We sell pool care online to owners of private pools. We want our own cordless robotic pool cleaner, because those we resell come back with leaks, jammed pumps and transport damage.

1. It cleans floors, slopes and vertical walls, up to 100 m² in all, in water up to 2.5 m deep and from 5 to 36 °C.
2. It runs at least 100 minutes on a charge, with no cable or hose in the water.
3. It moves 10 m³/h of water against 2 kPa, holds back grains of 200 µm and has room for at least 6 litres of dirt.
4. It is at most 500 mm long, 430 mm wide and 300 mm high, and at most 5 kg dry.
5. The owner lifts it out by hand while it is still full of water. It then drains by itself without losing its dirt.
6. The owner empties the filter without tools, and reaches a jammed pump with nothing more than a table knife.
7. A 5.6 mm test finger pushed into the water outlet must not reach moving parts.
8. It stays tight at 2.5 m (IP68). Charging must not mean opening a sealed space. One control starts and stops it.
9. It ships assembled and survives a drop of 0.8 m in its carton.
10. Our returns bench can open it with ordinary hand tools, replace a motor or battery, and close it tight again.
11. It lives in chlorinated water and summer sun.
12. We need 20,000 a year. The maker is a plastics moulder who assembles by hand at benches and has no plant for welding housings.

# The design

**What the water asks for**

Four loads set the design. At 2.5 m the water presses with 25 kPa on anything dry. Lifted out full, the robot holds some 16 litres, so I take 200 N at the handle. Until the water has drained, 115 N of it stands on the floor hatch. In its carton I take a shock of 50 g.

For the walls, the robot must weigh almost nothing in water. I trim it with two foam floats to sink by 1 to 2 N. At 0.23 m/s the drag is ½ × 1,000 × 0.23² × 1.2 × 0.1 m² = 3 N. Climbing at full speed therefore takes about 5 N. Motor power is no problem, but grip is, and I return to it below.

**Roller in front, wheels behind**

Tracks would grip along the whole length, but they add belts and pulleys that collect grit on both sides. I choose a full-width roller in front and two free wheels behind. The roller is split, and its halves turn at different speeds to steer. It both brushes and drives. Foam rings grip wet tile, and rubber fins sweep between them. It is 334 mm long and about 108 mm across. At 40 rpm it sweeps 0.334 × 0.226 × 6,000 s = 450 m² in 100 minutes, four and a half passes over the largest pool.

Both halves turn on one 8 mm stainless axle held between two arms. If the full robot is stood on the pool's edge, the roller carries about 100 N, half of it at mid-span. The axle then sees 50 × 360 / 4 / 50 = 90 MPa and bends 1.3 mm. The roller's fins have 2.2 mm to the recess.

**The pump and the bag**

For 10 m³/h against only 2 kPa, a centrifugal wheel is the wrong shape, since this is much flow and little head. An axial impeller 70 mm across stands upright under an outlet in the top, so its jet also presses the robot onto the surface. With 21 mm pitch at 2,800 rpm, the blades would screw 13 m³/h through the annulus without slip, so the duty needs three quarters of that. The motor gives 0.1 N m, or 29 W. The duct leaves 1.5 mm at the blade tips.

A basket lifted out of the top would have to share the dome with the pump. I put the filter below instead. A bag of 180 µm mesh stands on three wire hoops on the bottom plate and wraps round the dry box, which gives 7.5 litres. Water enters through two flaps that fall shut when the pump stops, so dirt stays in. A third flap, in the hull's rear, lets the clean side drain. Two acetal hooks hold the plate, and a finger pulls each one aside. At 115 N each carries 58 N, about 11 MPa where the arm meets the hook.

A jammed impeller is reached from above. The gap round the outlet grille narrows to 0.3 mm, too little for a table knife of about 1 mm, so the outlet ring has a slot over each of the three clips, 2.5 mm wide at the top and 2 mm at its foot. A knife leant outward in the slot presses the clip back. Rings under the grille's vanes leave gaps of 4.3 mm at most.

**One dry box**

Motors inside the roller would save gears, but would need two more sealed spaces and leads through the axle. I put both gearmotors, the pump motor, battery and board in a single T-shaped box. The drives lie across the front, and battery and pump sit in the stem. Three shafts, one socket and the pump motor's two screws pass its walls. With no welding, the lid closes on a 3 mm EPDM cord squeezed by 0.7 mm under 20 screws, and the returns bench can open it again.

The mean draw is 46 W: 3.6 A for the pump, 0.5 A for the drives and a little for the board. For 100 minutes that is 77 Wh. Six cells of 2.9 Ah in a 3S2P pack give 64 Wh and fail. Nine, as 3S3P, give 9 × 2.9 × 3.7 = 97 Wh.

The pump motor loses about 11 W in a closed box. An aluminium gland carries its shaft seals and also leads that heat into the intake water.

Charging socket, button and lamp sit in a potted pod outside the box, joined to it by one lead with an M8 plug. No cable passes a moving joint. The lid's leads have service loops, so the lid can stand beside the box while they are plugged in.

**Torque to a wet roller**

Each drive shaft runs in a 608 bearing and leaves through two lip seals. Bearing, seals and the arm's pilot share one bore, reamed after moulding, so they line up. Outside, three acetal gears run wet in each arm, with 24, 28 and 24 teeth of module 1.5. A belt would need a tensioner and would slip on grit. The gears stand 39.4 mm apart instead of the nominal 39, which gives backlash for swelling and sand.

Each roller half gets 0.8 N m rated and 2 N m peak. Together the rated torques push with 2 × 0.8 / 0.054 = 30 N, far more than the 5 N for climbing. The rest is for scrubbing and foam squeeze. At peak a tooth carries 2 / 0.018 = 111 N, or about 28 MPa at its root. The pinion overhangs its bush, so the shaft's 5 mm square end is the weak section. It sees about 90 MPa in bending and 77 MPa in twist, some 160 MPa combined, against roughly 205 MPa yield for soft 316. The controller's current limit therefore protects the shaft as well as the teeth.

**Making and closing it**

At 20,000 a year the housings are injection moulded. Hull and top shell part at the waist, level with the drive axis, so each mould forms half of the side drums and slides form their ends. The top shell is ASA for the sun and the hull is PP. Arms and wheel carriers are glass-filled PP. Each carrier sits over three bosses on the hull, so a knock on a wheel goes into the bosses and not across the screws. Motor plates are stamped, and the foam rings are sliced from tube.

The dry box is built and leak-tested first, then hung in the top shell. The shell closes on the hull with eight screws. Arms, roller and wheels follow, and the bottom plate goes in last. For repair, the front arms, roller, rear arms and wheels must come off before the shell opens. The front arms are screwed to both halves, which ties these together where the drive loads enter, and the roller, fenders and wheels stand under shell screws. That is slower than I would like.

**Target by target**

1. Area: the sweep is enough, still once over at a quarter of the speed, but how evenly the robot covers a real pool is to be tested. Walls: missed so far, and this is the weakest point. Jet and suction press with an estimated 6 N, about half of it on the roller. Full speed would need a grip of 5 / 3 = 1.7, so it would slip. At half speed the need falls to about 2.8 N, a grip of 0.9. Wet rubber rarely grips beyond 0.7, so the controller must slow to a quarter on walls, where the drag is 0.2 N. A robot that sinks by 2 N still needs (0.2 + 2) / 3 = 0.73 and would slip, so each must be trimmed to 1 N: (0.2 + 1) / 3 = 0.4. That takes up to 1 N more lift, or 120 cm³ of foam, a quarter more than the two floats have. Where it fits has to be worked out, and then the walls are to be tested. On the floor two fifths of that 1 N also rests on the roller, yet full speed needs 3 / 3.4 = 0.9 and would slip. Half speed needs 0.8 / 3.4 = 0.24 and still sweeps 225 m², so the controller must keep to that; floors and slopes are then to be tested. Running at 36 °C is to be tested.
2. Run time: met with a new pack at room temperature, 97 / 46 = 126 minutes; in water of 5 °C it is to be tested. Cells of 2.6 Ah would give 87 Wh and fall below 100 minutes once they had lost 12 %. Those of 2.9 Ah are enough until 20 % is lost if the draw, still to be measured, is no more than 46 W.
3. Volume: met, 7.5 litres. Filter: the 180 µm mesh is fine enough, but air vents and unsealed joints let a little water past it, so this is to be tested. Flow: to be tested.
4. Size: met, about 440 × 385 × 260 mm. Mass: met. The pieces add up to about 4.4 kg, which is over my own budget of 3.9 kg.
5. Lifting: to be tested. Pulled straight up, 200 N at the grip acts about 45 mm ahead of the handle's four screws and puts roughly 200 N on each of the front two. Draining time is also to be tested, and whether the inlet flaps keep the dirt in meanwhile.
6. Access: met for the bag, by fingers. For the pump it is to be tested with a table knife, since one blade must free three clips in turn. The blade does fit: 1 mm thick and 15 mm wide, it stands 0.7 mm off the round clip at its edges, so it takes 1.7 mm of the slot's 2 mm.
7. Test finger: met, 4.3 mm. With the grille off, safety is missed: a freed impeller could start under the owner's fingers, so a sensor must keep the pump off until the grille is back. It would sit in the dry box some 40 mm below, so its magnet and its reach beside the pump motor have to be worked out and tested.
8. Tightness: to be tested on every box. Charging from outside and the single button: met. Relief is missed: a flooded or failing cell could burst the closed box, which needs a relief valve, one more seal to test. How fast a failing cell gives off gas has to be worked out to size the valve, and then it needs proof that it lets that gas out fast enough.
9. Carton drop: to be tested. The rear wheels stand on one-sided axles. At 50 g a quarter of the robot puts 540 N on each, and 540 × 19.5 / 50 = 210 MPa would bend them. The carton must therefore hold the robot by its body, with roller and wheels free.
10. Repair: to be tested. Hand tools do, a pin spanner among them, but the snap caps over screws and wheel clips may break when pried off, and a new gearmotor needs new shaft seals. The bench must stock all these, and leak-test each box that it has closed.
11. Chlorine and sun: to be tested, above all the acetal gears in strong chlorine and the PC-ABS pod in the sun. The pump gland is bare aluminium against stainless screws and can pit at its seals, so it must be hard anodised.
12. Trade: met, no housing is welded. Volume: not shown, since 105 screws a robot, or 2.1 million a year, is a lot of bench work. The hours and benches have to be worked out. Not costed.

**Next steps**

The model doesn't yet have the extra foam under target 1, the grille's sensor under target 7, the relief valve under target 8, the carton under target 9 or the gland's anodising under target 11. These have to be worked out, drawn and tested. Release waits for them, and for every test still open above.

design.py (build123d, millimetres) builds the pieces and their assembly, and ends with product, the parts list, where each made piece names the folder of its shop programs. Its other words: bodies: what moves as one, the first standing still; joins: how the copies of a body hold; joints: a tree, each at 0 in the pose drawn; stops: copies that meet at the end of a range; couples: gears, screws, belts and cables; rolls: how it runs on the floor; cables: drawn only; order: each copy with the way it comes from, and how far; show: about six seconds of the product at work; along: threaded on before the wire is fixed; limbs: a latch, tab or flap that bends as part of its piece; yearly: how many are made in a year; spec: the ratings, loads, sizes and flows of such a product; drives: what moves each axis; tolerances: datums, sizes and fits that matter, by piece. Part 1 of 3:

FILE: design.py
"""Cordless robotic pool cleaner. x runs along the roller, the front is -y."""
import functools
import math

from build123d import *


ADD, CUT, KEEP = Mode.ADD, Mode.SUBTRACT, Mode.INTERSECT
SIDES = (1, -1)  # left, right
UP = Vector(0, 0, 1)
DRAFT = 0.6
WALL = 2.2

# Axes
ROLLER_R = 54
DRIVE_Y, SEAM_Z = 32, 126
WHEEL_Y, WHEEL_R = 339, 46
SHOULDER_Y = 301
PUMP_Y = 164
ARM_LENGTH = math.hypot(DRIVE_Y, SEAM_Z - ROLLER_R)

# Skin rows: z, front y, rear y, half width, fullness of the front, fullness of the rear
DOME = [(126, -49, 364, 162, 7.5, 2.8), (142, -45, 361, 157, 7.5, 2.88), (159, -36, 355, 151, 7.5, 2.9), (177, -18, 342, 144, 7.5, 2.75),
        (194, 5, 322, 135, 7.5, 2.5), (210, 33, 297, 124, 7, 2.4), (222, 60, 269, 111, 6.2, 2.3), (230, 82, 242, 96, 5.2, 2.1),
        (235, 100, 216, 78, 4.2, 2), (238, 119, 188, 50, 3, 2)]
HULL = [(126, -49, 364, 162, 7.5, 2.8), (111, -47, 362, 160, 7.5, 2.79), (96, -44, 360, 158, 7.5, 2.8), (81, -41, 358, 156, 7.5, 2.83),
        (66, -38, 355, 154, 7.5, 2.92), (52, -35, 352, 152, 7.5, 3.04), (40, -31, 348, 149, 7.5, 3.22), (30, -27, 344, 146, 7.5, 3.42),
        (22, -22, 339, 142, 7.5, 3.7), (15, -15, 332, 136, 7.5, 4.2), (12, -6, 323, 129, 7.5, 4.8)]
WIDEST_Y, SIDE_PINCH, FRONT_BOW = 150, 0.17, 0.15
FLOOR_Z = HULL[-1][0]
DRUM_R, DRUM_X = 41, 165.5
SHOULDER_R, SHOULDER_X = 31.5, 154
RECESS_R = ROLLER_R + 3
SHELL_SCREWS = [(s * x, y, z) for s in SIDES for x, y, z in ((62, -28, 131), (146, 13, 132), (63, 338, 144), (145, SHOULDER_Y, 128))]  # z: where the bosses meet
BOSS_DEPTH = 26
SLOT_X, SLOT_Y, SLOT_Z = 143.5, 186, 32

# Outlet
RING_R, RING_Z, RING_H, DISH_R, PANEL_R = 57, 231.5, 12.5, 73, 89
THROAT_R = 36.5
RING_SCREW_R = 47
VENT_R, VENT_D, VENT_ANGLES = 64, 3, (62, 90, 118)  # let the air out of the dome
VANE_Z, RING_LIP_Z = RING_H - 4.5, 2.2
RING_BORE = [(39.5, RING_H), (39.2, RING_H - 1), (38.7, RING_LIP_Z)]
RING_LIP = (40.4, RING_LIP_Z)  # the outer edge of the lip that the clips catch under
GUARD_RINGS, GUARD_T = (11.2, 16, 26.5, 32), 1.2  # under the vanes; they leave gaps of 4.3 at most, so a child's 5.6 finger stays out
BARB_ANGLES, BARB_WIDTH, BARB_R, BARB_CREST = (30, 150, 270), 14, 39.2, 1.2  # the grille's clips; their width in degrees
KNIFE_WIDTH, KNIFE_R, KNIFE_Z = 28, 40.3, 4  # the ring's slot for a table knife over each clip: its width in degrees, and the radius and height of its foot
STOP_WIDTH, STOP_GAP = 3, 1  # degrees; a stop under the ring's lip beside each clip keeps the pump's swirl from turning the grille
LUG_X = 79.5

# Handle: the foot of each post, and the seam between body and cover
FOOT, FOOT_TILT = (82, 45, 215), 23
FOOT_SCREWS = ((36, 205.5), (53, 213))  # y, z of the seat
GRIP_Y, GRIP_Z, GRIP_SLOPE = -17, 249, -0.13
GRIP_SCREWS = [(s * x, y) for s in SIDES for x, y in ((54, 0), (79, 0))]
GRIP_SEAT_Z, GRIP_RIB_Z, GRIP_RIBS = 243, 252.5, [(0, s * 4.4) for s in SIDES]
COLLAR_X = 58
GRIP_VENTS, GRIP_VENT_D, GRIP_VENT_Z = [(s * (81.5 + t * 2.2), 37) for s in SIDES for t in SIDES], 1.8, 253
FLOOD_HOLE, FLOOD_D = (5, 0), 2.5  # in the foot of each post and its seat, so that the handle fills and drains

# Control pod
POD, POD_TILT, POD_R, POD_DEPTH = (0, -22.5, 171), 45, 21, 16
STUD_Z = 15
SOCKET_AT, BUTTON_AT, LAMP_AT, TETHER_AT = (0, 11), (0, -9.5), (14.5, -5), (16.5, 1.8)
TETHER_BOW = (18.5, 2, 20.5)  # its slack lets the cap rise off its thread
LAMP_LEAD = ((*LAMP_AT, -9), (1.7, 1.2, -12.5))
POD_SCREWS = [(s * 15.8, 7) for s in SIDES]

# Front arms; heights are measured outward from the end of the drum
MODULE, GEAR_TEETH, IDLER_TEETH = 1.5, 24, 28
CASE_Z, GEAR_Z, GEAR_WIDTH, ARM_FACE_Z, HUB_Z = 7.5, 10, 8, 20.5, 23.5
DISC_R, CAP_R = 29, 22.5
DIMPLE_HOLE = 1.6  # in each dimple of the upper hubs: they let the air out
ARM_SCREWS = [(25 * math.sin(math.radians(a)), -25 * math.cos(math.radians(a))) for a in (50, -50, 135, -135)]
ARM_FLOAT = 0.45  # play of the arm on its bosses and screws: its case's pilot in the motor box places it
PILOT_D, PILOT_LENGTH, DRUM_NOTCH = 21.9, 4, 23.6
CASE_SCREWS = [(s * 20, -60) for s in SIDES]
AXLE_D, AXLE_SHOULDER, AXLE_THREAD = 8, DRUM_X + 16, 7.5
AXLE_RELIEF = (3.8, 1.6)
BUSH_D, BUSH_LENGTH, BUSH_FLANGE, RUNNING_BORE = 12, 10, 1.5, 8.25
DRIVE_BUSH_Z, PIN_Z, PIN_LENGTH, DISC_SEAT_Z = -2.5, 8.5, 10, 20.6
LAND = 2.8  # the straight part of a moulded press fit
HEX = 13

# Roller; lengths are measured from its middle
BAND_END, BRUSH_END, ROLLER_END = 13.5, 123, 167
CORE_START, CORE_R, CORE_END_R, CORE_NOTCH_Z = 1.6, 36.3, 38, ROLLER_END - 5.2
# Sleeves and wet foam are drawn as made. Stretched on, the fins stand at R54.8 and the foam at R54.6, 2.4 inside the recess; the foam gives 0.4 more
FIN_R, FIN_ROWS, SLEEVE_STRETCH = 53.8, 16, 1
OUTER_FOAM_BORE, CENTRE_FOAM_BORE = 74, 71.2

# Rear wheels
PAD_X, CARRIER_R, WHEEL_X, WHEEL_WIDTH, RIM_R = 90, 37, 135, 39, 42
PAD_WALL = 3  # at its top
CARRIER_SCREWS, CARRIER_BOSS = [(-30, 0), (-21, 12), (-21, -12)], 12  # y, z from the axle, and the length of the bosses that place the carrier
FENDER_R, FENDER_IN = 55, 12
FENDER = [(FENDER_R, a) for a in (175, 155, 135, 115, 95)] + [(57, 74), (63.5, 52)]  # its back: radius and angle about the wheel
SHOULDER_SCREWS = [(13 * math.cos(math.radians(a)), 13 * math.sin(math.radians(a))) for a in (30, 90, 150)]
SHOULDER_BOSS = 11
HUB_START, HUB_END, STUB_GROOVE_Z = 0.8, 28.5, 75.3
STUB_HEAD, CLIP = (12, 2.6), (7, 14, 0.9)  # the clip is DIN 6799: groove, outside, thickness
WHEEL_CAP, SHOULDER_CAP = (16.2, 14.8), (19.5, 17.4)  # radius of the face and of the skirt

# Sealed motor box
BOX_WALL, BOX_Z, LID_T = 2.5, 147, 3
MOTOR_OFFSET, MOTOR_FACE_X, MOTOR_PCD = 7, 76, 31
MOTOR_Y = DRIVE_Y + MOTOR_OFFSET
MOTOR_HOLES = [(MOTOR_OFFSET + MOTOR_PCD / 2 * math.cos(math.radians(a)), MOTOR_PCD / 2 * math.sin(math.radians(a))) for a in range(0, 360, 60)]
MOTOR_SCREWS = MOTOR_HOLES[:3]
MOTOR_FOOT, MOTOR_FOOT_Z, BEND_R = 17, 111.5, 2  # the bent foot of a motor plate: its reach and its underside
MOTOR_FOOT_SCREWS = [(MOTOR_FACE_X + 11, y) for y in (43.5, 53.2)]
TROUGH_X, TROUGH_HALF, TROUGH_Z = 110, 20, 106.5
STEM_X, STEM_Y, STEM_Z, CEILING_Z = 49, 150, 136, 189.5
BEARING_X, NOSE_X = 112.5, 138
PILOT_Z = NOSE_X - PILOT_LENGTH - DRUM_X
SHAFT_X, SHAFT_LENGTH, SHAFT_FLATS, SHAFT_FLAT_LENGTH = 97.8, 77, 5, 11
SHAFT_END_D, SHAFT_TIP, SHAFT_RAMP = 7, 1.3, 20  # the square end passes inside the seals' lips, and a cone of so many degrees spreads them
COUPLING_D, MOTOR_SOCKET, SHAFT_SOCKET = 13, (6.06, 5.56), (AXLE_D + 0.1, (AXLE_D + SHAFT_FLATS) / 2 + 0.1)
GROOVE, GROOVE_DEPTH, CORD = (1.5, 5.3), 2.3, 3  # the cord is 50 Shore A: 1.1 N a mm at its squeeze of 23 %; 16 % or more stay between the screws after creep
SCREW_OUT, BOX_BOSS = 8.4, 12
# Each lid screw by the point of the room's outline that it stands off, and the way from there in degrees
LID_SPOTS = [*((x, MOTOR_Y - TROUGH_HALF, -90) for x in (20, 64)), (TROUGH_X - 2.1, MOTOR_Y - TROUGH_HALF + 1.4, -50), (TROUGH_X, 50, 0),
             *((x, MOTOR_Y + TROUGH_HALF, 90) for x in (104, 68)), *((STEM_X, y, 0) for y in (102, 144)),
             *((STEM_X * math.cos(math.radians(a)), STEM_Y + STEM_X * math.sin(math.radians(a)), a) for a in (32, 64))]
LID_SCREWS = [(s * (x + SCREW_OUT * math.cos(math.radians(a))), y + SCREW_OUT * math.sin(math.radians(a))) for s in SIDES for x, y, a in LID_SPOTS]
RIM, RIM_H, RIM_X = (2.3, 4.5), 8, 17  # the rib over the cord on each wing of the lid, from RIM_X outward
FRONT_EARS = [(s * 84, -1) for s in SIDES]
REAR_EARS = [(s * 63, PUMP_Y) for s in SIDES]
PORT_X, PORT_Z, HOOD_Y = 33, 181, 57.5
PORT_HOLE, PORT_FLAT = 12.2, 11.2  # a D hole, which sets the way that the plug points
PLUG_ELBOW = (22, 21.5)  # where the pod's lead leaves its angled plug: aside and out
FLOAT_X, FLOAT_PEGS, FLOAT_RELIEF = 82, 24, 3
FLOAT_TOE_X, FLOAT_TOE_Y = (28, 77), (-22, 10)  # a float's toe reaches forward between the pod's well and the box's ear
PACK, PACK_Y = (93, 68, 35), 105
CRADLE_SCREWS = [(s * 30, t * 41) for s in SIDES for t in SIDES]
CRADLE_FOOT_Z, CRADLE_WINDOW = 8, (44, 26)  # the pack's leads leave through the window
BOARD, BOARD_T, BOARD_Z = (88, 62), 1.6, 178
BOARD_HOLES = [(s * 39.5, t * 26.5) for s in SIDES for t in SIDES]
PLUG_X = {"pod": -24, "right": -3, "left": 18, "battery": 26, "thermistor": 12, "pump": -24}  # three on the board's front edge, three on its rear
PUMP_FACE_Z, PLATE_T, PUMP_PCD, PUMP_BOSS_X = 180, 2, 25, 27
PUMP_PLATE, PUMP_SPIGOT = (2 * PUMP_BOSS_X + 12, 26, 10), (10, 4)
GLAND_Z, GLAND_D, GLAND_T, GLAND_BOSS, GLAND_LENGTH = PUMP_FACE_Z + PLATE_T, 35.9, 8, 17.2, 22.5
GLAND_GROOVE, GLAND_RING = (33, 2.65, 4.5), (32.5, 2)  # diameter, width and height of the groove; bore and cord of its O-ring
GLAND_SEAT, GLAND_BORE, GLAND_HOLE, GLAND_RECESS = 15, 7, 3.2, (PUMP_SPIGOT[0] + 0.06, PUMP_SPIGOT[1] - PLATE_T + 0.5)
PUMP_SEAL_Z, IMPELLER_Z, IMPELLER_H = 191.5, 209, 18
IMPELLER_R, BLADES, BLADE_PITCH, BLADE_SWEEP, BLADE_T, BLADE_Z = 35, 3, 21, 90, 2.2, 4.5
BLADE_EDGE = 0.6  # what is left of a blade's thickness at its leading and trailing edges
DUCT_Z = 211

# Underside
HATCH, HATCH_Y, HATCH_CORNER = (240, 222), 181, 35
LEDGE_Z, PLATE_RIM, PLATE_PAD, PLATE_RIB = 20, 4.4, 1, 20
PLATE_RIBS = (152, SLOT_Y, 213, 252)
LATCH_X, LATCH_TOP, LATCH_WIDTH, LATCH_T, LATCH_HEAD, CATCH, LATCH_SWING = HATCH[0] / 2 + PLATE_RIM + 0.4, 58, 29, 2.6, 3.4, 3.5, 6.5
HOOK_H, HOOK_LAND, HOOK_RAKE = 4.7, 0.4, 15  # the hook's top falls so many degrees behind its tip
LATCH_SCREWS, LATCH_HEAD_Y = [(2.6, s * 19) for s in SIDES], 23.2
FRAME_FLANGE, FRAME_H = 1.4, 22
FLAP, FLAP_T, FLAP_OPEN = (84, 30), 2.2, 70
KEEPER_SCREWS = [(s * 45, -6.5) for s in SIDES]
INLETS = [(s * 51, 108, 30) for s in SIDES]
DRAIN_PANEL_Y, DRAIN_HINGE, DRAIN_ROOF_Z = 330, (0, 338, 51), 66
BAG_T, BAG_IN, BAG_Z, BAG_TOP_Z = 0.5, 3.8, FLOOR_Z + WALL + FRAME_FLANGE, 197
BAG_KNEE_Y, BAG_KNEE_R, BAG_SLOPE = 226, 30, 17  # where its top bends down under the dome
SADDLE_X, SADDLE_Y, SADDLE_R, SADDLE_Z = 71.5, 209.5, 50, 127  # the hollow that the motor box lies in
HOOP_D, HOOP_SPAN, HOOP_R, HOOP_Z, HOOP_SOCKET = 2.5, 148, 15, FLOOR_Z + WALL, 14
HOOPS = [(74, 158, 90), (-74, 158, 90), (0, PLATE_RIBS[2], 0)]  # x, y, degrees

# Screws: clearance and pilot holes of ST2.9 and ST3.5
SMALL_CLEAR, SMALL_PILOT, SMALL_BOSS = 3.4, 2.3, 6.2
LARGE_CLEAR, LARGE_PILOT, LARGE_BOSS = 4.2, 2.8, 7.4


def tan(degrees):
    return math.tan(math.radians(degrees))


def polar(r, degrees):
    return r * math.cos(math.radians(degrees)), r * math.sin(math.radians(degrees))


def face(points, plane=Plane.XY, radii=()):
    """A polygon on a plane, with a radius at each corner that has one."""
    corners = [plane.from_local_coords(p) for p in points]
    shape = Face(Wire.make_polygon(corners))
    for corner, r in zip(corners, radii):
        if r:
            shape = shape.fillet_2d(r, [shape.vertices().sort_by_distance(corner)[0]])
    return shape if shape.normal_at().dot(plane.z_dir) > 0 else -shape


def profile(*points):
    """A section of (radius, z) corners, to revolve about Z."""
    return face(points, Plane.XZ)


def oblong(width, depth, r, at=(0, 0, 0)):
    corners = [(s * width / 2, t * depth / 2) for s, t in ((-1, -1), (1, -1), (1, 1), (-1, 1))]
    return face(corners, Plane(at), [r] * 4)


def post(d, root, tip, mode=ADD):
    """A drafted boss or pocket along z at the current locations: d across at its tip, wider at its root."""
    radii = (d / 2 + abs(tip - root) * tan(DRAFT), d / 2)
    with Locations((0, 0, (root + tip) / 2)):
        Cone(*(radii if root < tip else radii[::-1]), abs(tip - root), mode=mode)


def bore(d, a, b, mode=CUT):
    """A straight hole or rod along z at the current locations."""
    with Locations((0, 0, (a + b) / 2)):
        Cylinder(d / 2, abs(b - a), mode=mode)


def pilot(d, mouth, end, mode=CUT):
    """A cored hole for a tapping screw at the current locations: d across at its mouth."""
    post(d - 2 * abs(end - mouth) * tan(DRAFT), mouth, end, mode)


def seat(d, depth):
    """A cored press seat from z = 0 downward: a lead-in, a straight land, then draft."""
    return Solid.revolve(profile((0, 0), (d / 2 + 0.3, 0), (d / 2, -0.5), (d / 2, -LAND), (d / 2 - (depth - LAND) * tan(1), -depth), (0, -depth)), 360, Axis.Z)


def lead_in(d, mouth, way, size=0.6):
    """The chamfer at the mouth of a bore that runs up (way 1) or down from there."""
    return Solid.revolve(profile((0, mouth), (d / 2 + size, mouth), (d / 2 - 0.1, mouth + way * (size + 0.1)), (0, mouth + way * (size + 0.1))), 360, Axis.Z)


def rib(length, thick, root, tip, mode=ADD):
    """A drafted wall, long in x, at the current locations: its sizes hold at its tip."""
    more = 2 * abs(tip - root) * tan(DRAFT)
    ends = [oblong(length + more, thick + more, 0, (0, 0, root)), oblong(length, thick, 0, (0, 0, tip))]
    add(Solid.make_loft([f.outer_wire() for f in ends], ruled=True), mode=mode)


def outward(side, x, y, z):
    """A place on one side whose z points out along the axes and whose y points up."""
    return Plane((side * x, y, z), x_dir=(0, side, 0), z_dir=(side, 0, 0)).location


def arm_place(side):
    """On the drive axis at the end of the drum, with -y toward the roller."""
    return outward(side, DRUM_X, DRIVE_Y, SEAM_Z) * Rot(0, 0, -side * math.degrees(math.atan2(DRIVE_Y, SEAM_Z - ROLLER_R)))


FLIP = Rot(180, 0, 0)
POD_PLACE = Pos(POD) * Rot(POD_TILT, 0, 0)
DRAIN_PLACE = Pos(DRAIN_HINGE) * Rot(-90, 0, 0)


# ---- Skin

def skin_row(z, front, rear, half, front_n, rear_n, count=64):
    """Points round one level of the skin, from the middle of the rear."""
    points = []
    for k in range(count):
        c, s = polar(1, 360 * k / count)
        n = front_n if c < 0 else rear_n
        r = (abs(s) ** n + abs(c) ** n) ** (-1 / n)
        u, v = -s * r, c * r
        if v < 0:
            points.append(Vector(half * u * (1 - SIDE_PINCH * v * v), WIDEST_Y + (WIDEST_Y - front) * v * (1 - FRONT_BOW * u * u), z))
        else:
            points.append(Vector(half * u, WIDEST_Y + (rear - WIDEST_Y) * v, z))
    return points


def closed_spline(points):
    return Wire(Edge.make_spline(points, periodic=True, parameters=list(range(len(points) + 1))))


@functools.cache
def skin(upper, wall=0):
    """The dome or the hull as a solid; with a wall, the room inside it."""
    rows = [skin_row(*row) for row in (DOME if upper else HULL)]
    if wall:
        surface = skin(upper).faces().sort_by(SortBy.AREA)[-1]
        end_z = rows[-1][0].Z - (wall if upper else -wall)
        rows = [[p - surface.normal_at(p) * wall for p in row] for row in rows]
        rows[0] = [Vector(p.X, p.Y, SEAM_Z) for p in rows[0]]
        rows[-1] = [Vector(p.X, p.Y, end_z) for p in rows[-1]]
    return Solid.make_loft([closed_spline(row) for row in rows])


def seam_line(out, z):
    """The outline of the waist seam, moved outward and to a height."""
    row = skin_row(*DOME[0])
    ways = [(b - a).cross(Vector(0, 0, 1)).normalized() for a, b in zip(row[-1:] + row, row[1:] + row)]
    return closed_spline([p + w * out + Vector(0, 0, z - SEAM_Z) for p, w in zip(row, ways)])


def waist(*steps):
    """A band round the seam through (outward offset, z) steps."""
    return Solid.make_loft([seam_line(*step) for step in steps], ruled=True)


def half_drum(y, r, reach, way, wall=0):
    """Half a drum across the body, above (way 1) or below the seam; with a wall, its room, whose ends have draft."""
    r, reach = r - wall, reach - wall
    with BuildPart() as drum:
        with BuildSketch(Plane.YZ):
            with BuildLine():
                ThreePointArc((y - r, SEAM_Z), (y, SEAM_Z + way * (r - 0.3)), (y + r, SEAM_Z))
                Line((y + r, SEAM_Z), (y - r, SEAM_Z))
            make_face()
        extrude(amount=reach + bool(wall), both=True)
        if wall:
            ends = [(s * (reach - way * dz * tan(DRAFT)), SEAM_Z + dz) for s, dz in ((-1, -50), (1, -50), (1, 50), (-1, 50))]
            extrude(face(ends, Plane.XZ), 400, both=True, mode=KEEP)
    return drum.part


def scoop(wall=0):
    """The shield-shaped hollow under the grip, with a crowned floor."""
    shield = [(0, -11), (38, 10), (55, 30), (58, 100)]
    corners = [(x + wall, y - 0.9 * wall) for x, y in shield[1:]]
    outline = [(0, shield[0][1] - 1.2 * wall), *corners, *((-x, y) for x, y in corners[::-1])]
    floor = [(-25, 167), (0, 187.5), (16, 198), (32, 204), (50, 207.5), (66, 214.5), (79, 227), (90, 242)]
    with BuildPart() as hollow:
        extrude(face(outline, Plane.XY.offset(176), [30, 60, 25, 0, 0, 25, 60]), 62, taper=-3)
        with BuildSketch(Plane.YZ):
            with BuildLine():
                crown = Spline(*[(y + 0.55 * wall, z - 0.9 * wall) for y, z in floor])
                Polyline(crown @ 1, (110, 242), (110, 100), (-25 + 0.55 * wall, 100), crown @ 0)
            make_face()
        revolve(axis=Axis((0, 0, 20), (0, 1, 0)), mode=CUT)
    return hollow.part


def pod_well(wall=0):
    """The pocket of the control pod: along the pod's axis in front, nearly upright behind."""
    r, levels = POD_R + 1 + wall, ((-POD_DEPTH - wall, 16 - 0.6 * wall, 0), (14, 46 + 0.4 * wall, 1.2))
    with BuildPart() as well:
        for w, stretch, more in levels:
            with BuildSketch(Plane(POD_PLACE * Pos(0, stretch / 2, w))):
                SlotCenterToCenter(stretch, 2 * (r + more), rotation=90)
        loft(ruled=True)
    return well.part


def foot_place(side):
    return Pos(side * FOOT[0], *FOOT[1:]) * Rot(FOOT_TILT, 0, 0)


def foot_boss(side, wall=0):
    """The raised seat of a handle post; its outer flank is the steepest."""
    with BuildPart() as boss:
        for depth in (wall, 27):
            across, along = (flare * depth - 1.3 * wall for flare in (0.75, 1.05))
            with BuildSketch(Plane(foot_place(side) * Pos(-0.15 * side * depth, 0.15 * depth, -depth))):
                RectangleRounded(28 + 2 * across, 44 + 2 * along, 11.5 + across)
        loft(ruled=True)
    return boss.part


def flood_hole(side):
    """Where a handle post's flood hole meets its seat."""
    return Pos((foot_place(side) * Pos(side * FLOOD_HOLE[0], FLOOD_HOLE[1])).position)


def lug(side, wall=0):
    """One of the two fins that the robot stands on when it is turned over."""
    w = wall
    flank = [(168 + w, 215), (173 + w, 238.5 - 0.8 * w), (212, 245 - w), (228 - 0.6 * w, 239.5 - 0.9 * w), (236 - w, 215)]
    front = [(side * LUG_X + s * (half - w), z) for s, half, z in ((-1, 11.5, 214), (1, 11.5, 214), (1, 4, 250), (-1, 4, 250))]
    with BuildPart() as fin:
        extrude(face(flank, Plane.YZ, [0, 4.5 - w, 20 - w, 11 - w, 0]), 120, both=True)
        extrude(face(front, Plane.XZ), 300, both=True, mode=KEEP)
        fillet([e for e in fin.edges() if e.center().Z > 216 and abs((e @ 0).X - (e @ 1).X) < 9], 3.2 - w)
    return fin.part


def outlet_dish(wall=0):
    z = RING_Z - wall
    return profile((0, z), (RING_R + 1.5 + 0.2 * wall, z), (DISH_R + 10 + 0.4 * wall, z + 8), (0, z + 8)).moved(Pos(0, PUMP_Y))


def make_top_shell():
    pump_axis = Axis((0, PUMP_Y, 0), (0, 0, 1))
    cups = [(s * FOOT[0], y, z) for s in SIDES for y, z in FOOT_SCREWS]
    with BuildPart() as room:
        add(skin(True, WALL))
        add(scoop(WALL), mode=CUT)
        add(pod_well(WALL), mode=CUT)
        revolve(outlet_dish(WALL), pump_axis, mode=CUT)
        add([shape(s, WALL) for s in SIDES for shape in (foot_boss, lug)])
        add([half_drum(DRIVE_Y, DRUM_R, DRUM_X, 1, WALL), half_drum(SHOULDER_Y, SHOULDER_R, SHOULDER_X, 1, WALL)])
        extrude(Face(seam_line(-0.7, SEAM_Z - 1)), 3.2, dir=(0, 0, 1))  # rebate for the hull's tongue
        with Locations(*SHELL_SCREWS):
            post(LARGE_BOSS - 0.4, BOSS_DEPTH + 9, 0, CUT)
        with Locations(*FRONT_EARS):
            post(LARGE_BOSS - 0.4, 195, BOX_Z + LID_T, CUT)
        with Locations(*cups):
            post(12, 12, -2, CUT)
    with BuildPart() as panel_seam:
        with Locations((0, PUMP_Y)):
            bore(2 * PANEL_R + 1, 215, 245, ADD)
            bore(2 * PANEL_R - 1, 215, 245)
        add(skin(True).moved(Pos(0, 0, -0.6)), mode=CUT)
    with BuildPart() as beads:  # round the seats of the handle posts
        add([foot_boss(s, -1.2) for s in SIDES])
        add(skin(True).moved(Pos(0, 0, 0.9)), mode=KEEP)
    with BuildPart() as shell:
        add([skin(True), half_drum(DRIVE_Y, DRUM_R, DRUM_X, 1), half_drum(SHOULDER_Y, SHOULDER_R, SHOULDER_X, 1)])
        fillet([e for e in shell.edges().filter_by(GeomType.BSPLINE) if SEAM_Z + 5 < e.center().Z < SEAM_Z + 60 and abs(e.center().X) > 60], 4)
        add(panel_seam.part, mode=CUT)
        add(waist((1, SEAM_Z), (0.6, SEAM_Z + 3), (-4.5, SEAM_Z + 7)))
        add(beads.part)
        add(scoop(), mode=CUT)
        add(pod_well(), mode=CUT)
        revolve(outlet_dish(), pump_axis, mode=CUT)
        add([shape(s) for s in SIDES for shape in (foot_boss, lug)])
        add(room.part, mode=CUT)
        drum_ends(1)
        with Locations(*[outward(s, SHOULDER_X, SHOULDER_Y, SEAM_Z) for s in SIDES]), Locations(*SHOULDER_SCREWS):
            post(SMALL_BOSS, -1, SHOULDER_BOSS)
        with Locations(*[outward(s, SHOULDER_X, SHOULDER_Y, SEAM_Z) for s in SIDES]):  # an H of ribs braces the bosses
            (x, _), (_, y), _ = SHOULDER_SCREWS
            with Locations((x, 10.5), (-x, 10.5)):
                rib(1.4, 18, -1, SHOULDER_BOSS)
            with Locations((0, y)):
                rib(2 * x, 1.4, -1, SHOULDER_BOSS)
            with Locations(*SHOULDER_SCREWS):
                pilot(SMALL_PILOT, SHOULDER_BOSS, 0)
        with Locations(*SHELL_SCREWS, *[(*p, BOX_Z + LID_T) for p in FRONT_EARS]):
            pilot(LARGE_PILOT, 0, BOSS_DEPTH)
        with Locations(*cups):
            post(8.3, 12, 0, CUT)
            bore(LARGE_CLEAR, -3, 0)
        with Locations(*[flood_hole(s) for s in SIDES]):
            bore(FLOOD_D, -4, 2)
        with Locations((0, PUMP_Y)):
            bore(2 * THROAT_R + 1, RING_Z - 5, RING_Z + 1)
            with PolarLocations(RING_SCREW_R, 4, 45):
                bore(SMALL_CLEAR, RING_Z - 5, RING_Z + 1)
            with Locations(*[polar(VENT_R, a) for a in VENT_ANGLES]):
                bore(VENT_D, RING_Z - 5, RING_Z + 5)
        for d, spot in [(18, (0, 0))] + [(SMALL_CLEAR, p) for p in POD_SCREWS]:  # for the pod's plug and screws, cored upright
            with BuildSketch(Plane((POD_PLACE * Pos(*spot, -POD_DEPTH - WALL / 2)).position).offset(-d / 2 - 2.5)):
                Ellipse(d / 2, (d + WALL) / 2 * math.cos(math.radians(POD_TILT)) + 0.1)
            extrude(amount=d + 5, mode=CUT)
    return shell.part


def drum_ends(way):
    """The notch for the drive and the bosses for the arm's screws, on one half of both ends of the drive drum."""
    for side in SIDES:
        with Locations(arm_place(side)):
            bore(DRUM_NOTCH, -4, 1)
            with Locations(*[p for p in ARM_SCREWS if way * ((arm_place(side) * Pos(p)).position.Z - SEAM_Z) > 0]):
                post(SMALL_BOSS, -1, CASE_Z)
                pilot(SMALL_PILOT, CASE_Z, -4)


def roller_recess(wall=0):
    r = RECESS_R + wall
    with BuildPart() as recess:
        with BuildSketch(Plane.YZ):
            with BuildLine():
                arc = CenterArc((0, ROLLER_R), r, 2, 168)
                Polyline(arc @ 1, (-r - 10, 0), ((arc @ 0).X + (arc @ 0).Y * tan(2), 0), arc @ 0)
            make_face()
        extrude(amount=DRUM_X + 10, both=True)
    return recess.part


def pad_inside(z):
    """The x of the inner face of a wheel carrier's pad."""
    return PAD_X - PAD_WALL - (WHEEL_R + CARRIER_R + 1 - z) * tan(DRAFT)


def wheel_pocket(side, wall=0):
    """The arch in the hull's rear corner that the wheel carrier stands in."""
    r = CARRIER_R + 1 + wall
    with BuildPart() as pocket:
        with BuildSketch(Plane.YZ.offset(side * (PAD_X - wall - 3))):
            with BuildLine():
                arc = CenterArc((WHEEL_Y, WHEEL_R), r, 2, 176)
                Polyline(arc @ 1, ((arc @ 1).X - 1.7, 0), ((arc @ 0).X + 1.7, 0), arc @ 0)
            make_face()
        extrude(amount=side * 70, taper=-DRAFT)
        pad = [(side * (pad_inside(z) if wall else PAD_X), z) for z in (-1, 95)]
        extrude(face([*pad, (side * 180, 95), (side * 180, -1)], Plane.XZ), 400, both=True, mode=KEEP)
    return pocket.part


def drain_pocket(wall=0):
    """The step in the hull's rear that shelters the drain flap."""
    y = DRAIN_PANEL_Y - wall
    section = [(y - bool(wall) * 0.8, 0), (y, DRAIN_ROOF_Z + wall), (380, DRAIN_ROOF_Z + wall + 1), (380, 0)]
    with BuildPart() as pocket:
        extrude(face(section, Plane.YZ), 90, both=True)
        extrude(face([(-74 - wall, 0), (74 + wall, 0), (72 + wall, 80), (-72 - wall, 80)], Plane.XZ), 400, both=True, mode=KEEP)
    return pocket.part


def hatch(out, z):
    return oblong(HATCH[0] + 2 * out, HATCH[1] + 2 * out, HATCH_CORNER + out, (0, HATCH_Y, z))


def flap_seat(depth):
    """The throat that a flap lies on, the forks of its pins and the bosses of its keeper, round its hinge."""
    width, length = FLAP[0] - 6, FLAP[1] - 8
    with BuildPart() as throat:
        extrude(oblong(width + 3.6, length + 3.6, 4, (0, length / 2 + 4.5, -FLAP_T / 2)), -depth + FLAP_T / 2, taper=-DRAFT)
        for side in SIDES:
            with Locations((side * (FLAP[0] / 2 + 2.4), 0)):
                rib(3.6, 7.4, -depth, 1.7)
        with Locations(*KEEPER_SCREWS):
            post(SMALL_BOSS, -depth, 1.7)
            pilot(SMALL_PILOT, 1.7, 1.7 - min(depth + 1, 14))
        extrude(face([(-1.75, 2), (-1.7, -1.7), (1.7, -1.7), (1.75, 2)], Plane.YZ, [0, 1.6, 1.6, 0]), FLAP[0], both=True, mode=CUT)
    return throat.part


def flap_window(depth):
    width, length = FLAP[0] - 6, FLAP[1] - 8
    with BuildPart() as window:
        extrude(oblong(width, length, 2.2, (0, length / 2 + 4.5, -FLAP_T / 2)), -depth, taper=-DRAFT)
    return window.part


def drain_window():
    with BuildPart() as window:
        with Locations((0, FLAP[1] / 2 + 0.5)):
            rib(FLAP[0] - 6.4, FLAP[1] - 8.4, 0, -12)
    return window.part


def latch_place(side):
    """On the inner face of a latch, at the roof of its pocket, with x outward."""
    return Pos(side * LATCH_X, SLOT_Y, LATCH_TOP) * Rot(0, 0, 90 - 90 * side)


def side_pockets(side, wall=0):
    """The pocket that a latch hangs in, and the notch in the bilge beside it. The pump sucks on all that is inside the hull, so both are walled in"""
    with BuildPart() as pockets:
        with Locations(latch_place(side) * Pos(LATCH_SCREWS[0][0] + 0.1, 0)):
            rib(9 + 2 * wall, 48 + 2 * wall, FLOOR_Z - 2 - LATCH_TOP, wall)
        with Locations((side * SLOT_X, SLOT_Y)):
            rib(17 + 2 * wall, 8 + 2 * wall, FLOOR_Z - 2, SLOT_Z + wall)
    return pockets.part


def make_hull():
    ledge_z = BAG_Z + 0.4  # the plate lies on its latches with this play; suction draws it and the bag frame up against the ledge
    with BuildPart() as room:
        add(skin(False, WALL))
        add([side_pockets(s, 2) for s in SIDES], mode=CUT)
        add(half_drum(DRIVE_Y, DRUM_R, DRUM_X, -1, WALL))
        add([roller_recess(WALL), drain_pocket(WALL), *(wheel_pocket(s, WALL) for s in SIDES)], mode=CUT)
        extrude(hatch(6.8, FLOOR_Z), ledge_z + WALL - FLOOR_Z, taper=2, mode=CUT)
        extrude(hatch(2.2, FLOOR_Z), LEDGE_Z - FLOOR_Z, taper=1, mode=CUT)
        with Locations(*[latch_place(s) for s in SIDES]), Locations(*LATCH_SCREWS):
            post(SMALL_BOSS, 1, 12.5, CUT)
    with BuildPart() as tongue:
        extrude(Face(seam_line(-0.9, SEAM_Z - 1)), 3, dir=(0, 0, 1))
        extrude(Face(seam_line(-2, SEAM_Z - 2)), 5, dir=(0, 0, 1), mode=CUT)
        with Locations((0, DRIVE_Y, SEAM_Z)):
            Box(400, 2 * DRUM_R + 1, 10, mode=CUT)
    feet = [(x, y, z, SEAM_Z - 1 if y == SHOULDER_Y else DRAIN_ROOF_Z + 1.5) for x, y, z in SHELL_SCREWS]
    with BuildPart() as cups:  # each shell screw sits in a cup, deep except at the shoulders
        for x, y, top, foot in feet:
            with Locations((x, y)):
                post(10.8, foot, top)
        add(roller_recess(WALL / 2), mode=CUT)
    with BuildPart() as cup_holes:
        for x, y, top, foot in feet:
            with Locations((x, y)):
                post(7.2, foot - 4, top - 2)
                bore(LARGE_CLEAR, top - 3, top + 1, ADD)
    with BuildPart() as hull:
        add(skin(False))
        add([side_pockets(s) for s in SIDES], mode=CUT)
        add(waist((1, SEAM_Z), (0.7, SEAM_Z - 5), (-3, SEAM_Z - 7)))
        add(half_drum(DRIVE_Y, DRUM_R, DRUM_X, -1))
        extrude(oblong(2 * SHOULDER_X, 2 * SHOULDER_R, 0, (0, SHOULDER_Y, SEAM_Z)), -2)  # closes the shoulders
        add([roller_recess(), drain_pocket(), *(wheel_pocket(s) for s in SIDES)], mode=CUT)
        add(room.part, mode=CUT)
        add(tongue.part)
        add(cups.part)
        add(cup_holes.part, mode=CUT)
        drum_ends(-1)
        extrude(hatch(PLATE_RIM + 0.4, FLOOR_Z - 1), ledge_z - FLOOR_Z + 1, mode=CUT)  # hatch
        extrude(hatch(0.1, FLOOR_Z), LEDGE_Z - FLOOR_Z + 1, taper=1, mode=CUT)
        with Locations(*[latch_place(s) for s in SIDES]), Locations(*LATCH_SCREWS):
            pilot(SMALL_PILOT, 0, 10.8)
        with Locations(*[Pos(0, y, z) * outward(s, PAD_X, WHEEL_Y, WHEEL_R) for s in SIDES for y, z in CARRIER_SCREWS]):
            post(LARGE_BOSS, -1, CARRIER_BOSS)
            pilot(LARGE_PILOT, CARRIER_BOSS, 0)
        with Locations(DRAIN_PLACE):
            add(flap_seat(DRAIN_HINGE[1] - DRAIN_PANEL_Y + 1))
            add(drain_window(), mode=CUT)
    return hull.part


# ---- Handle

def inset(points, d):
    """An anticlockwise polygon with every side moved in by d."""
    moved = []
    for a, b, c in zip(points[-1:] + points, points, points[1:] + points):
        u, v = (Vector(b) - Vector(a)).normalized(), (Vector(c) - Vector(b)).normalized()
        way = Vector(-u.Y - v.Y, u.X + v.X) / (1 + u.dot(v))
        moved.append((b[0] + d * way.X, b[1] + d * way.Y))
    return moved


def grip_loft(sections, wall=0, ruled=True):
    """A solid through sections (plan corners, corner radii, z at GRIP_Y, slope, share of the wall that lifts it)."""
    wires = []
    for corners, radii, z, slope, lift in sections:
        plane = Plane((0, GRIP_Y, z + lift * wall), x_dir=(1, 0, 0), z_dir=(0, -slope, 1))
        flat = [(x, (y - GRIP_Y) * math.hypot(1, slope)) for x, y in inset(corners, wall)]
        wires.append(face(flat, plane, [r and max(r - wall, 0.8) for r in radii]).outer_wire())
    return Solid.make_loft(wires, ruled=ruled)


GRIP_BLOCK = ([(61.5, -17.5), (91.5, -5), (95, 64), (70, 64)], [2.5, 2.5, 5, 5], GRIP_Z, GRIP_SLOPE, 0)
GRIP_BAR = [(-70, -9.5), (-23, -16), (0, -11.5), (23, -16), (70, -9.5), (70, 15), (-70, 15)]
BAR_RADII = [0, 6, 60, 6, 0, 0, 0]


def handle_half(block, bar, wall):
    end = grip_loft(block, wall)
    return [grip_loft(bar, wall, ruled=False), end, end.mirror(Plane.YZ)]


def bar_level(shrink, z, slope, lift):
    return [(math.copysign(74, x) if abs(x) > 60 else x, y) for x, y in inset(GRIP_BAR, shrink)], BAR_RADII, z, slope, lift


def collars(*levels):
    """The bands where the bar meets its two ends, through levels (how far drawn in, z, slope)."""
    band = grip_loft([([(COLLAR_X + less / 3, -12.5 + less), (68, -11.1 + less), (68, 16.3 - less), (COLLAR_X + less / 3, 16.3 - less)], [1, 0, 0, 1], z, slope, 0) for less, z, slope in levels])
    return [band, band.mirror(Plane.YZ)]


def make_handle():
    foot_z = FOOT[2] + (GRIP_Y - FOOT[1]) * tan(FOOT_TILT)
    block = [GRIP_BLOCK,
             ([(62.5, -16.3), (90.3, -4.5), (94.8, 63.8), (70.2, 63.8)], [3, 3, 5.2, 5.2], 240, -0.06, 0.3),
             ([(66, -13), (87.5, -3.5), (94.6, 63.6), (70.4, 63.6)], [4, 4, 5.4, 5.4], 236, -0.04, 1),
             ([(68, 9), (88.5, 9), (94.4, 63.4), (70.6, 63.4)], [8, 8, 5.6, 5.6], 236, -0.08, 1),
             ([(70.4, 27), (90.3, 27), (93.9, 62.8), (71, 62.8)], [9.5, 9.5, 9, 9], foot_z, tan(FOOT_TILT), 1.1)]
    bar = [bar_level(0, GRIP_Z, GRIP_SLOPE, 0), bar_level(0.25, 245.5, -0.11, 0.2), bar_level(1.1, 242.3, -0.09, 0.6), bar_level(3.4, 240.5, -0.07, 1)]
    feet = [(s * FOOT[0], y, z) for s in SIDES for y, z in FOOT_SCREWS]
    with BuildPart() as room:
        add(handle_half(block, bar, 2.4))
        with Locations(*GRIP_SCREWS):
            post(9.6, 230, GRIP_SEAT_Z + 2, CUT)
        with Locations(*feet):
            post(LARGE_BOSS, 0, 17, CUT)
        with Locations(*GRIP_RIBS):
            rib(190, 1.7, 230, GRIP_RIB_Z, CUT)
        with Locations(*[(s * 69.5, -9.2) for s in SIDES]):  # carry the bar's front wall on through the ends
            rib(19, 2, 230, GRIP_RIB_Z, CUT)
    with BuildPart() as handle:
        add(handle_half(block, bar, 0))
        add(collars((0, GRIP_Z, GRIP_SLOPE), (0.3, 245, -0.11), (1.3, 241.4, -0.09), (3.9, 239.3, -0.07)))
        add(room.part, mode=CUT)
        with Locations(*GRIP_RIBS):
            rib(160, 1.7, GRIP_SEAT_Z + 1, GRIP_RIB_Z)
        with Locations(*feet):
            post(7.9, 8, 0)
            pilot(LARGE_PILOT, 0, 17)
        with Locations(*GRIP_SCREWS):
            post(6, 230, GRIP_SEAT_Z, CUT)
            bore(SMALL_CLEAR, GRIP_SEAT_Z, GRIP_SEAT_Z + 3)
        with Locations(*[flood_hole(s) for s in SIDES]):
            bore(FLOOD_D, -2, 4.5)
    return handle.part


def make_handle_cover():
    block = [GRIP_BLOCK, ([(62.2, -16.7), (91, -4.6), (93.6, 53), (69.4, 53)], [2.5, 2.5, 5, 5], 257.5, -0.065, -1)]
    bar = [bar_level(0, GRIP_Z, GRIP_SLOPE, 0), bar_level(0.4, 251.6, -0.08, -0.2), bar_level(2, 254, -0.04, -0.6), bar_level(6, 255.5, -0.02, -1)]
    with BuildPart() as arch:
        with Locations(Pos(0, -10, 196.6) * Rot(84, 0, 0)):
            Cylinder(59.6, 36)
        add(grip_loft([bar_level(0.15, GRIP_Z + 0.5, GRIP_SLOPE, 0), bar_level(1, 260, 0, 0)]), mode=KEEP)
    with BuildPart() as room:
        add(handle_half(block, bar, 2))
    with BuildPart() as cover:
        add([*handle_half(block, bar, 0), arch.part])
        add(collars((0, GRIP_Z, GRIP_SLOPE), (0.5, 252.2, -0.08), (2.2, 255, -0.04), (6.4, 256.6, -0.02)))
        with Locations(*[Pos(s * x, 0.4 * x - 28.5, 255.6 - 0.03 * (x - 68)) * Rot(86.5, 0, 0) for s in SIDES for x in (69, 77.5, 86)]):
            add(grip_roll())
        add(room.part, mode=CUT)
        with Locations(*GRIP_SCREWS):
            post(SMALL_BOSS, 254.8, GRIP_SEAT_Z + 2)
            pilot(SMALL_PILOT, GRIP_SEAT_Z + 2, 253.2)
        with Locations(*GRIP_VENTS):
            bore(GRIP_VENT_D, GRIP_VENT_Z - 3, GRIP_VENT_Z + 3)
    return cover.part


def grip_roll():
    """One of the three ribs on each end of the handle."""
    with BuildPart() as roll:
        Cylinder(3.4, 20)
        fillet(roll.edges().filter_by(GeomType.CIRCLE), 1.6)
        split(bisect_by=Plane.XZ.offset(-0.3), keep=Keep.BOTTOM)
    return roll.part


# ---- Outlet and pump

def wall_slots(r, thick, width, top, angles):
    """Upright slots through a round wall, open below."""
    with BuildPart() as slots:
        with Locations(*[Rot(0, 0, a) * Pos(r, 0) for a in angles]):
            rib(thick, width, -0.5, top)
    return slots.part


def ring_vents():
    return wall_slots(39.6, 2.4, 2, 9.5, (0, 180))


def make_outlet_ring():
    stop = profile(RING_BORE[-1], (38.75, 0.2), (40.35, 0.2), RING_LIP)
    backing = profile((40, RING_LIP_Z), (KNIFE_R + 1.7, RING_LIP_Z), (KNIFE_R + 1.9, 10), (40, 10))
    slot = profile((38, KNIFE_Z), (KNIFE_R, KNIFE_Z), (KNIFE_R + 0.3, RING_H + 1), (38, RING_H + 1))
    with BuildPart() as ring:
        with BuildSketch(Plane.XZ):
            with BuildLine():
                crown = ThreePointArc((RING_R - 1, 5.8), (48.5, 9.7), (40.5, RING_H))
                Polyline(crown @ 1, *RING_BORE, RING_LIP, (40.6, 10.1), (RING_R - 2.2, 4.3), (RING_R - 2, 0), (RING_R, 0), (RING_R - 0.1, 4.4), crown @ 0)
            make_face()
        revolve(axis=Axis.Z)
        with PolarLocations(0, len(BARB_ANGLES), BARB_ANGLES[0] + BARB_WIDTH / 2 + STOP_GAP):
            add(Solid.revolve(stop, STOP_WIDTH, Axis.Z))
        for section, width, mode in ((backing, KNIFE_WIDTH + 5, ADD), (slot, KNIFE_WIDTH, CUT)):  # the lip stays whole under each slot
            with PolarLocations(0, len(BARB_ANGLES), BARB_ANGLES[0] - width / 2):
                add(Solid.revolve(section, width, Axis.Z), mode=mode)
        add(ring_vents(), mode=CUT)  # let the air out of its hollow
        with PolarLocations(RING_SCREW_R, 4, 45):
            post(SMALL_BOSS, 8.8, 0)
            pilot(SMALL_PILOT, 0, 8)
        with Locations((0, 0, 16.6)), PolarLocations(54.6, 10, 21):
            Sphere(9.8, mode=CUT)
    return ring.part


def grille_wall():
    return turned((THROAT_R + 0.5, 0), (38.1, 0), (38.5, BARB_CREST), (38.1, VANE_Z), (38.05, RING_H), (THROAT_R + 0.2, RING_H), (THROAT_R + 0.1, VANE_Z))


def grille_slits():
    return wall_slots(37.6, 3, 1.2, VANE_Z - 0.4, [a + s * (BARB_WIDTH / 2 + 1.5) for a in BARB_ANGLES for s in SIDES])


def make_grille():
    """Clips into the outlet ring from outside. A table knife in the ring's slots presses the clips back, and it lifts out to clear the impeller."""
    barb = profile((37.5, 0), (38.3, 0), (BARB_R, BARB_CREST), (BARB_R, RING_LIP_Z - 0.1), (37.5, RING_LIP_Z - 0.1))
    with BuildPart() as grille:
        add(grille_wall())
        add(grille_slits(), mode=CUT)
        add([Solid.revolve(barb, BARB_WIDTH, Axis.Z).rotate(Axis.Z, a - BARB_WIDTH / 2) for a in BARB_ANGLES])
        revolve(profile((20.2, VANE_Z), (21.8, VANE_Z), (21.7, RING_H), (20.3, RING_H)), Axis.Z)
        revolve(profile((0, RING_H - 1.6), (5.3, RING_H - 1.6), (5.4, VANE_Z), (7, VANE_Z), (6.9, RING_H), (0, RING_H + 0.6)), Axis.Z)
        for count, path in ((7, ((6.2, 0), (14, 14), (21, 36))), (14, ((21, 0), (29.5, 11), (37.1, 27)))):
            with BuildPart(mode=Mode.PRIVATE) as vane:
                with BuildSketch(Plane.XY.offset(VANE_Z)):
                    SlotArc(Edge.make_three_point_arc(*(polar(*p) for p in path)), 1.4)
                extrude(amount=RING_H - VANE_Z - 0.2, taper=1.5)
            with PolarLocations(0, count):
                add(vane.part)
        for r in GUARD_RINGS:
            revolve(profile((r - GUARD_T / 2, VANE_Z), (r - GUARD_T / 2 + 0.1, VANE_Z - 2.4), (r + GUARD_T / 2 - 0.1, VANE_Z - 2.4), (r + GUARD_T / 2, VANE_Z)), Axis.Z)
    return grille.part

def make_pump_duct():
    """Hangs under the outlet."""
    top, foot = RING_Z - WALL, BOX_Z + LID_T
    with BuildPart() as duct:
        with BuildSketch(Plane.XY.offset(top)):
            Circle(RING_SCREW_R + 5)
            SlotCenterToCenter(2 * REAR_EARS[0][0], 18)
        extrude(amount=-2)
        revolve(profile((30, top - 1), (THROAT_R + 2.2, top - 1), (THROAT_R + 2, DUCT_Z), (30, DUCT_Z)), Axis.Z)
        rib(2 * REAR_EARS[0][0], 1.6, top - 1, top - 17)  # braces the legs
        with PolarLocations(RING_SCREW_R, 4, 45):
            post(LARGE_BOSS, top - 1, top - 4)
        revolve(profile((0, top), (THROAT_R + 0.2, top), (THROAT_R, DUCT_Z + 1), (THROAT_R + 0.3, DUCT_Z), (0, DUCT_Z)), Axis.Z, mode=CUT)
        with PolarLocations(THROAT_R + 1.15, 16, 11.25), Locations(Rot(0, 0, 90)):
            rib(2.4, 1.2, DUCT_Z, CEILING_Z + BOX_WALL + 1)
        with Locations(*[(x, 0) for x, _ in REAR_EARS]):
            post(10.4, top - 1, foot + 14)
            post(LARGE_BOSS, foot + 14, foot)
            post(6.6, top, foot + 16, CUT)
            pilot(LARGE_PILOT, foot, foot + 16)
        with PolarLocations(RING_SCREW_R, 4, 45):
            bore(SMALL_CLEAR, top - 4, top)
    return duct.part


def dee(d, flat, z=0):
    """A round section with one flat."""
    with BuildSketch(Plane.XY.offset(z)) as section:
        Circle(d / 2)
        with Locations((flat - d, 0)):
            Rectangle(d, d + 1, mode=KEEP)
    return section.sketch


def blade():
    """Radial sections screwed along the impeller's pitch; the blade is thickest in the middle and thins to both edges."""
    with BuildPart() as foil:
        for along in (k / 12 for k in range(13)):
            angle, thick = BLADE_SWEEP * along, BLADE_EDGE + (BLADE_T - BLADE_EDGE) * 4 * along * (1 - along)
            with BuildSketch(Plane.XZ.rotated((0, 0, -angle))), Locations((4, BLADE_Z + BLADE_PITCH * angle / 360)):
                Rectangle(IMPELLER_R, thick, align=(Align.MIN, Align.CENTER))
        loft()
        bore(2 * IMPELLER_R, 0, IMPELLER_H, KEEP)
    return foil.part


def make_impeller():
    """Left-handed: it turns anticlockwise, seen from above, which tightens its screw, and lifts 10 m3/h against 2 kPa."""
    with BuildPart() as impeller:
        revolve(profile((0, 0), (5.4, 0), (5.6, IMPELLER_H / 2), (5.4, IMPELLER_H), (0, IMPELLER_H)), Axis.Z)
        with PolarLocations(0, BLADES):
            add(blade())
        extrude(dee(5.04, 4.54, IMPELLER_H - 2), 2 - IMPELLER_H, taper=-DRAFT, mode=CUT)
        bore(SMALL_CLEAR, 0, IMPELLER_H)
    return impeller.part


# ---- Control pod

def make_pod():
    with BuildPart() as pod:
        revolve(profile((0, 0), (POD_R - 1, 0), (POD_R - 0.2, -0.8), (POD_R, -POD_DEPTH), (POD_R - 1.8, -POD_DEPTH), (POD_R - 2, -2.4), (0, -2.4)), Axis.Z)
        with Locations(*POD_SCREWS):
            post(SMALL_BOSS, -2, -POD_DEPTH)
            pilot(SMALL_PILOT, -POD_DEPTH, -2)
        with Locations((-LAMP_AT[0], LAMP_AT[1])):
            post(6, -1, 1.5)
        with Locations(SOCKET_AT, BUTTON_AT):
            bore(12.1, -3, 1)
        with Locations(LAMP_AT):
            bore(6.1, -3, 1)
        with Locations(TETHER_AT):
            bore(1.4, -3, 1)
    return pod.part


def make_charge_cap():
    """Moulded round the stud of its tether."""
    with BuildPart() as cap:
        revolve(profile((7, 0), (10.3, 0), (10.1, 10), (9.1, 11.5), (6.2, 12), (6, STUD_Z), (1.5, STUD_Z), (1.5, 12.2), (0, 12.2), (0, 11), (6.5, 7.1), (6.5, 5.6), (7, 5.6)), Axis.Z)
        with PolarLocations(11.6, 10):
            post(4.2, 13, 1.5, CUT)
    return cap.part


# ---- Front arms, gears and roller

def arm_beam(less, z):
    """The outline of the arm between its two hubs."""
    return face([(-29.2 + less, -8), (-26.2 + less, 2 + less - ARM_LENGTH), (26.2 - less, 2 + less - ARM_LENGTH), (29.2 - less, -8)], Plane.XY.offset(z))


def front_dimples():
    return [Pos(*polar(35.6, a), 22.4) for a in range(-15, 225, 30)]


def make_front_arm():
    lower, idler = Pos(0, -ARM_LENGTH), (0, -ARM_LENGTH / 2)
    lower_axis, ceiling = Axis.Z.located(lower), ARM_FACE_Z - 2
    with BuildPart() as room:
        revolve(profile((0, -1), (39.1, -1), (38.8, 12.2), (36.9, 16.8), (33, 19.5), (0, 19.5)), Axis.Z)
        extrude(arm_beam(2, CASE_Z - 1), ceiling - CASE_Z + 1, taper=DRAFT)
        revolve(profile((0, CASE_Z - 1), (31.1, CASE_Z - 1), (31, 10.3), (21.2, 15.6), (21.1, ceiling), (0, ceiling)).moved(lower), lower_axis)
        with Locations(*ARM_SCREWS):
            post(9.2, 20, CASE_Z + 2, CUT)
        with Locations(*CASE_SCREWS):
            post(SMALL_BOSS, 19, CASE_Z + 2, CUT)
        post(20.6, 20, 16.5, CUT)
        post(9.6, 17, 9.8, CUT)
        with Locations(idler):
            post(9.5, 20, 16.5, CUT)
        with Locations(lower):
            post(14.2, 19, 16, CUT)
            post(12.2, 17, GEAR_Z + 2.8, CUT)
    with BuildPart() as arm:
        revolve(profile((0, 0), (DRUM_R - 0.1, 0), (DRUM_R, CASE_Z), (DRUM_R - 0.05, 10.5), (DRUM_R - 0.5, 10.5), (DRUM_R - 0.55, 13.2), (38.5, 18), (31, HUB_Z), (DISC_R + 0.6, HUB_Z), (DISC_R + 0.5, HUB_Z - 2), (0, HUB_Z - 2)), Axis.Z)
        with Locations(lower):
            post(2 * RECESS_R, -1, CASE_Z, CUT)
        loft([arm_beam(0, CASE_Z), arm_beam(0.15, ceiling), arm_beam(2, ARM_FACE_Z)], ruled=True)
        revolve(profile((0, CASE_Z), (33, CASE_Z), (32.9, 11.5), (23.2, 16.8), (23, 22.5), (21, 22.5), (20.9, ARM_FACE_Z), (0, ARM_FACE_Z)).moved(lower), lower_axis)
        add(room.part, mode=CUT)
        with Locations(*ARM_SCREWS):
            post(5.6 + 2 * ARM_FLOAT, HUB_Z, CASE_Z + 4, CUT)
            bore(2.9 + 2 * ARM_FLOAT, CASE_Z, CASE_Z + 4)
        with Locations(*CASE_SCREWS):
            pilot(SMALL_PILOT, CASE_Z + 2, ceiling)
        post(17.2, HUB_Z, 18.3, CUT)
        bore(3.3, CASE_Z, HUB_Z)
        with Locations(idler):
            bore(4.95, CASE_Z, PIN_Z + PIN_LENGTH)
        with Locations(lower):
            post(10.6, HUB_Z, 18, CUT)
            bore(AXLE_D + 0.1, CASE_Z, AXLE_SHOULDER - DRUM_X)
            bore(5.3, CASE_Z, HUB_Z)
            add(lead_in(AXLE_D + 0.1, GEAR_Z + 2.8, 1), mode=CUT)
        with Locations(*front_dimples()):
            Sphere(2.9, mode=CUT)
            bore(DIMPLE_HOLE, -7, 0)
        with Locations(lower * Pos(0, 0, 16.6)), PolarLocations(28.6, 6, 198, 173):
            Sphere(3.2, mode=CUT)
    return arm.part


def make_arm_case():
    """Closes the arm's gear room and the drum's notch, and carries the drive shaft's bush. Four ribs pilot it in the bore of the shaft's bearing."""
    lower, tip = (0, -ARM_LENGTH), PILOT_Z
    with BuildPart() as ribs:
        with PolarLocations(0, 2, 45, 180):
            rib(30, 1.2, CASE_Z, tip)
        revolve(profile((0, tip), (PILOT_D / 2 - 0.8, tip), (PILOT_D / 2, tip + 1.2), (PILOT_D / 2, tip + PILOT_LENGTH), (PILOT_D / 2 + 0.4, CASE_Z), (0, CASE_Z)), Axis.Z, mode=KEEP)
    with BuildPart() as case:
        with BuildSketch(Plane.XY.offset(CASE_Z)):
            Circle(38.4)
            add(arm_beam(2.35, 0))
            with Locations(lower):
                Circle(30.7)
        extrude(amount=2)
        revolve(profile((11.05, CASE_Z), (11.15, 0.15), (12.9, 0.15), (13, CASE_Z)), Axis.Z)
        post(19.3, CASE_Z, DRIVE_BUSH_Z - 2)
        post(15.2, DRIVE_BUSH_Z - 1.5, tip)
        add(ribs.part)
        post(15.9, CASE_Z + 2, DRIVE_BUSH_Z, CUT)
        add(Pos(0, 0, DRIVE_BUSH_Z) * seat(BUSH_D, DRIVE_BUSH_Z - tip + 1), mode=CUT)
        with Locations(*ARM_SCREWS):
            bore(2.9 + 2 * ARM_FLOAT, CASE_Z, CASE_Z + 2)
        with Locations(*CASE_SCREWS):
            bore(SMALL_CLEAR, CASE_Z, CASE_Z + 2)
        with Locations((0, -ARM_LENGTH / 2)):
            bore(9.5, CASE_Z, CASE_Z + 2.8, ADD)
            bore(4.95, PIN_Z, CASE_Z + 3)
        with Locations(lower):
            bore(16, CASE_Z, CASE_Z + 2)
    return case.part


def gear_outline(teeth):
    """Involute teeth of 20 degrees, one on +y."""
    pitch_r = MODULE * teeth / 2
    base, tip, root = pitch_r * math.cos(math.radians(20)), pitch_r + MODULE, pitch_r - 1.25 * MODULE
    roll = lambda r: math.degrees(math.sqrt((r / base) ** 2 - 1) - math.acos(base / r))
    half = lambda r: 88 / teeth + roll(pitch_r) - roll(max(r, base))
    radii, edges = [root + (tip - root) * k / 5 for k in range(6)], []
    for k in range(teeth):
        middle = 90 + 360 * k / teeth
        rise, fall = ([Vector(polar(r, middle + way * half(r))) for r in radii] for way in (-1, 1))
        edges += [Edge.make_spline(rise), Edge.make_line(rise[-1], fall[-1]), Edge.make_spline(fall[::-1]), Edge.make_line(fall[0], polar(root, middle + 360 / teeth - half(root)))]
    return Face(Wire(edges)).moved(Pos(0, 0, GEAR_Z))


def gear_rim(teeth):
    """The teeth on a web."""
    with BuildPart() as rim:
        extrude(gear_outline(teeth), GEAR_WIDTH, dir=(0, 0, 1))
        post(MODULE * teeth - 9, GEAR_Z + GEAR_WIDTH, GEAR_Z + 2.5, CUT)
    return rim.part


def make_pinion():
    hub_end, square = DRIVE_BUSH_Z + BUSH_FLANGE + 0.3, SHAFT_FLATS + 0.06
    with BuildPart() as pinion:
        add(gear_rim(GEAR_TEETH))
        post(14.2, GEAR_Z, hub_end)
        extrude(oblong(square, square, 0, (0, 0, GEAR_Z - 0.5)), -GEAR_Z - 2, taper=-DRAFT, mode=CUT)
        extrude(oblong(square + 2, square + 2, 0, (0, 0, hub_end)), 1.4, taper=40, mode=CUT)
        post(10.2, GEAR_Z + 3, GEAR_Z - 0.5, CUT)
    return pinion.part


def make_idler():
    with BuildPart() as idler:
        add(gear_rim(IDLER_TEETH))
        post(9.4, GEAR_Z + 2, 16.3)
        bore(11, GEAR_Z, GEAR_Z + 0.5)
        bore(5.2, GEAR_Z, GEAR_Z + GEAR_WIDTH)
    return idler.part


def hexagon(across, z):
    return face([polar(across / math.sqrt(3), a) for a in range(0, 360, 60)], Plane.XY.offset(z))


def make_roller_gear():
    with BuildPart() as gear:
        add(gear_rim(GEAR_TEETH))
        post(15.3, GEAR_Z, 4)
        extrude(hexagon(HEX, 4), -9, taper=0.5)
        revolve(profile((HEX / 2 - 0.6, -5), (9, -5), (9, -2)), Axis.Z, mode=CUT)
        post(RUNNING_BORE, -6, 4, CUT)
        add(lead_in(RUNNING_BORE + 0.2, -5, 1), mode=CUT)
        post(RUNNING_BORE, GEAR_Z + 3, 4, CUT)
    return gear.part
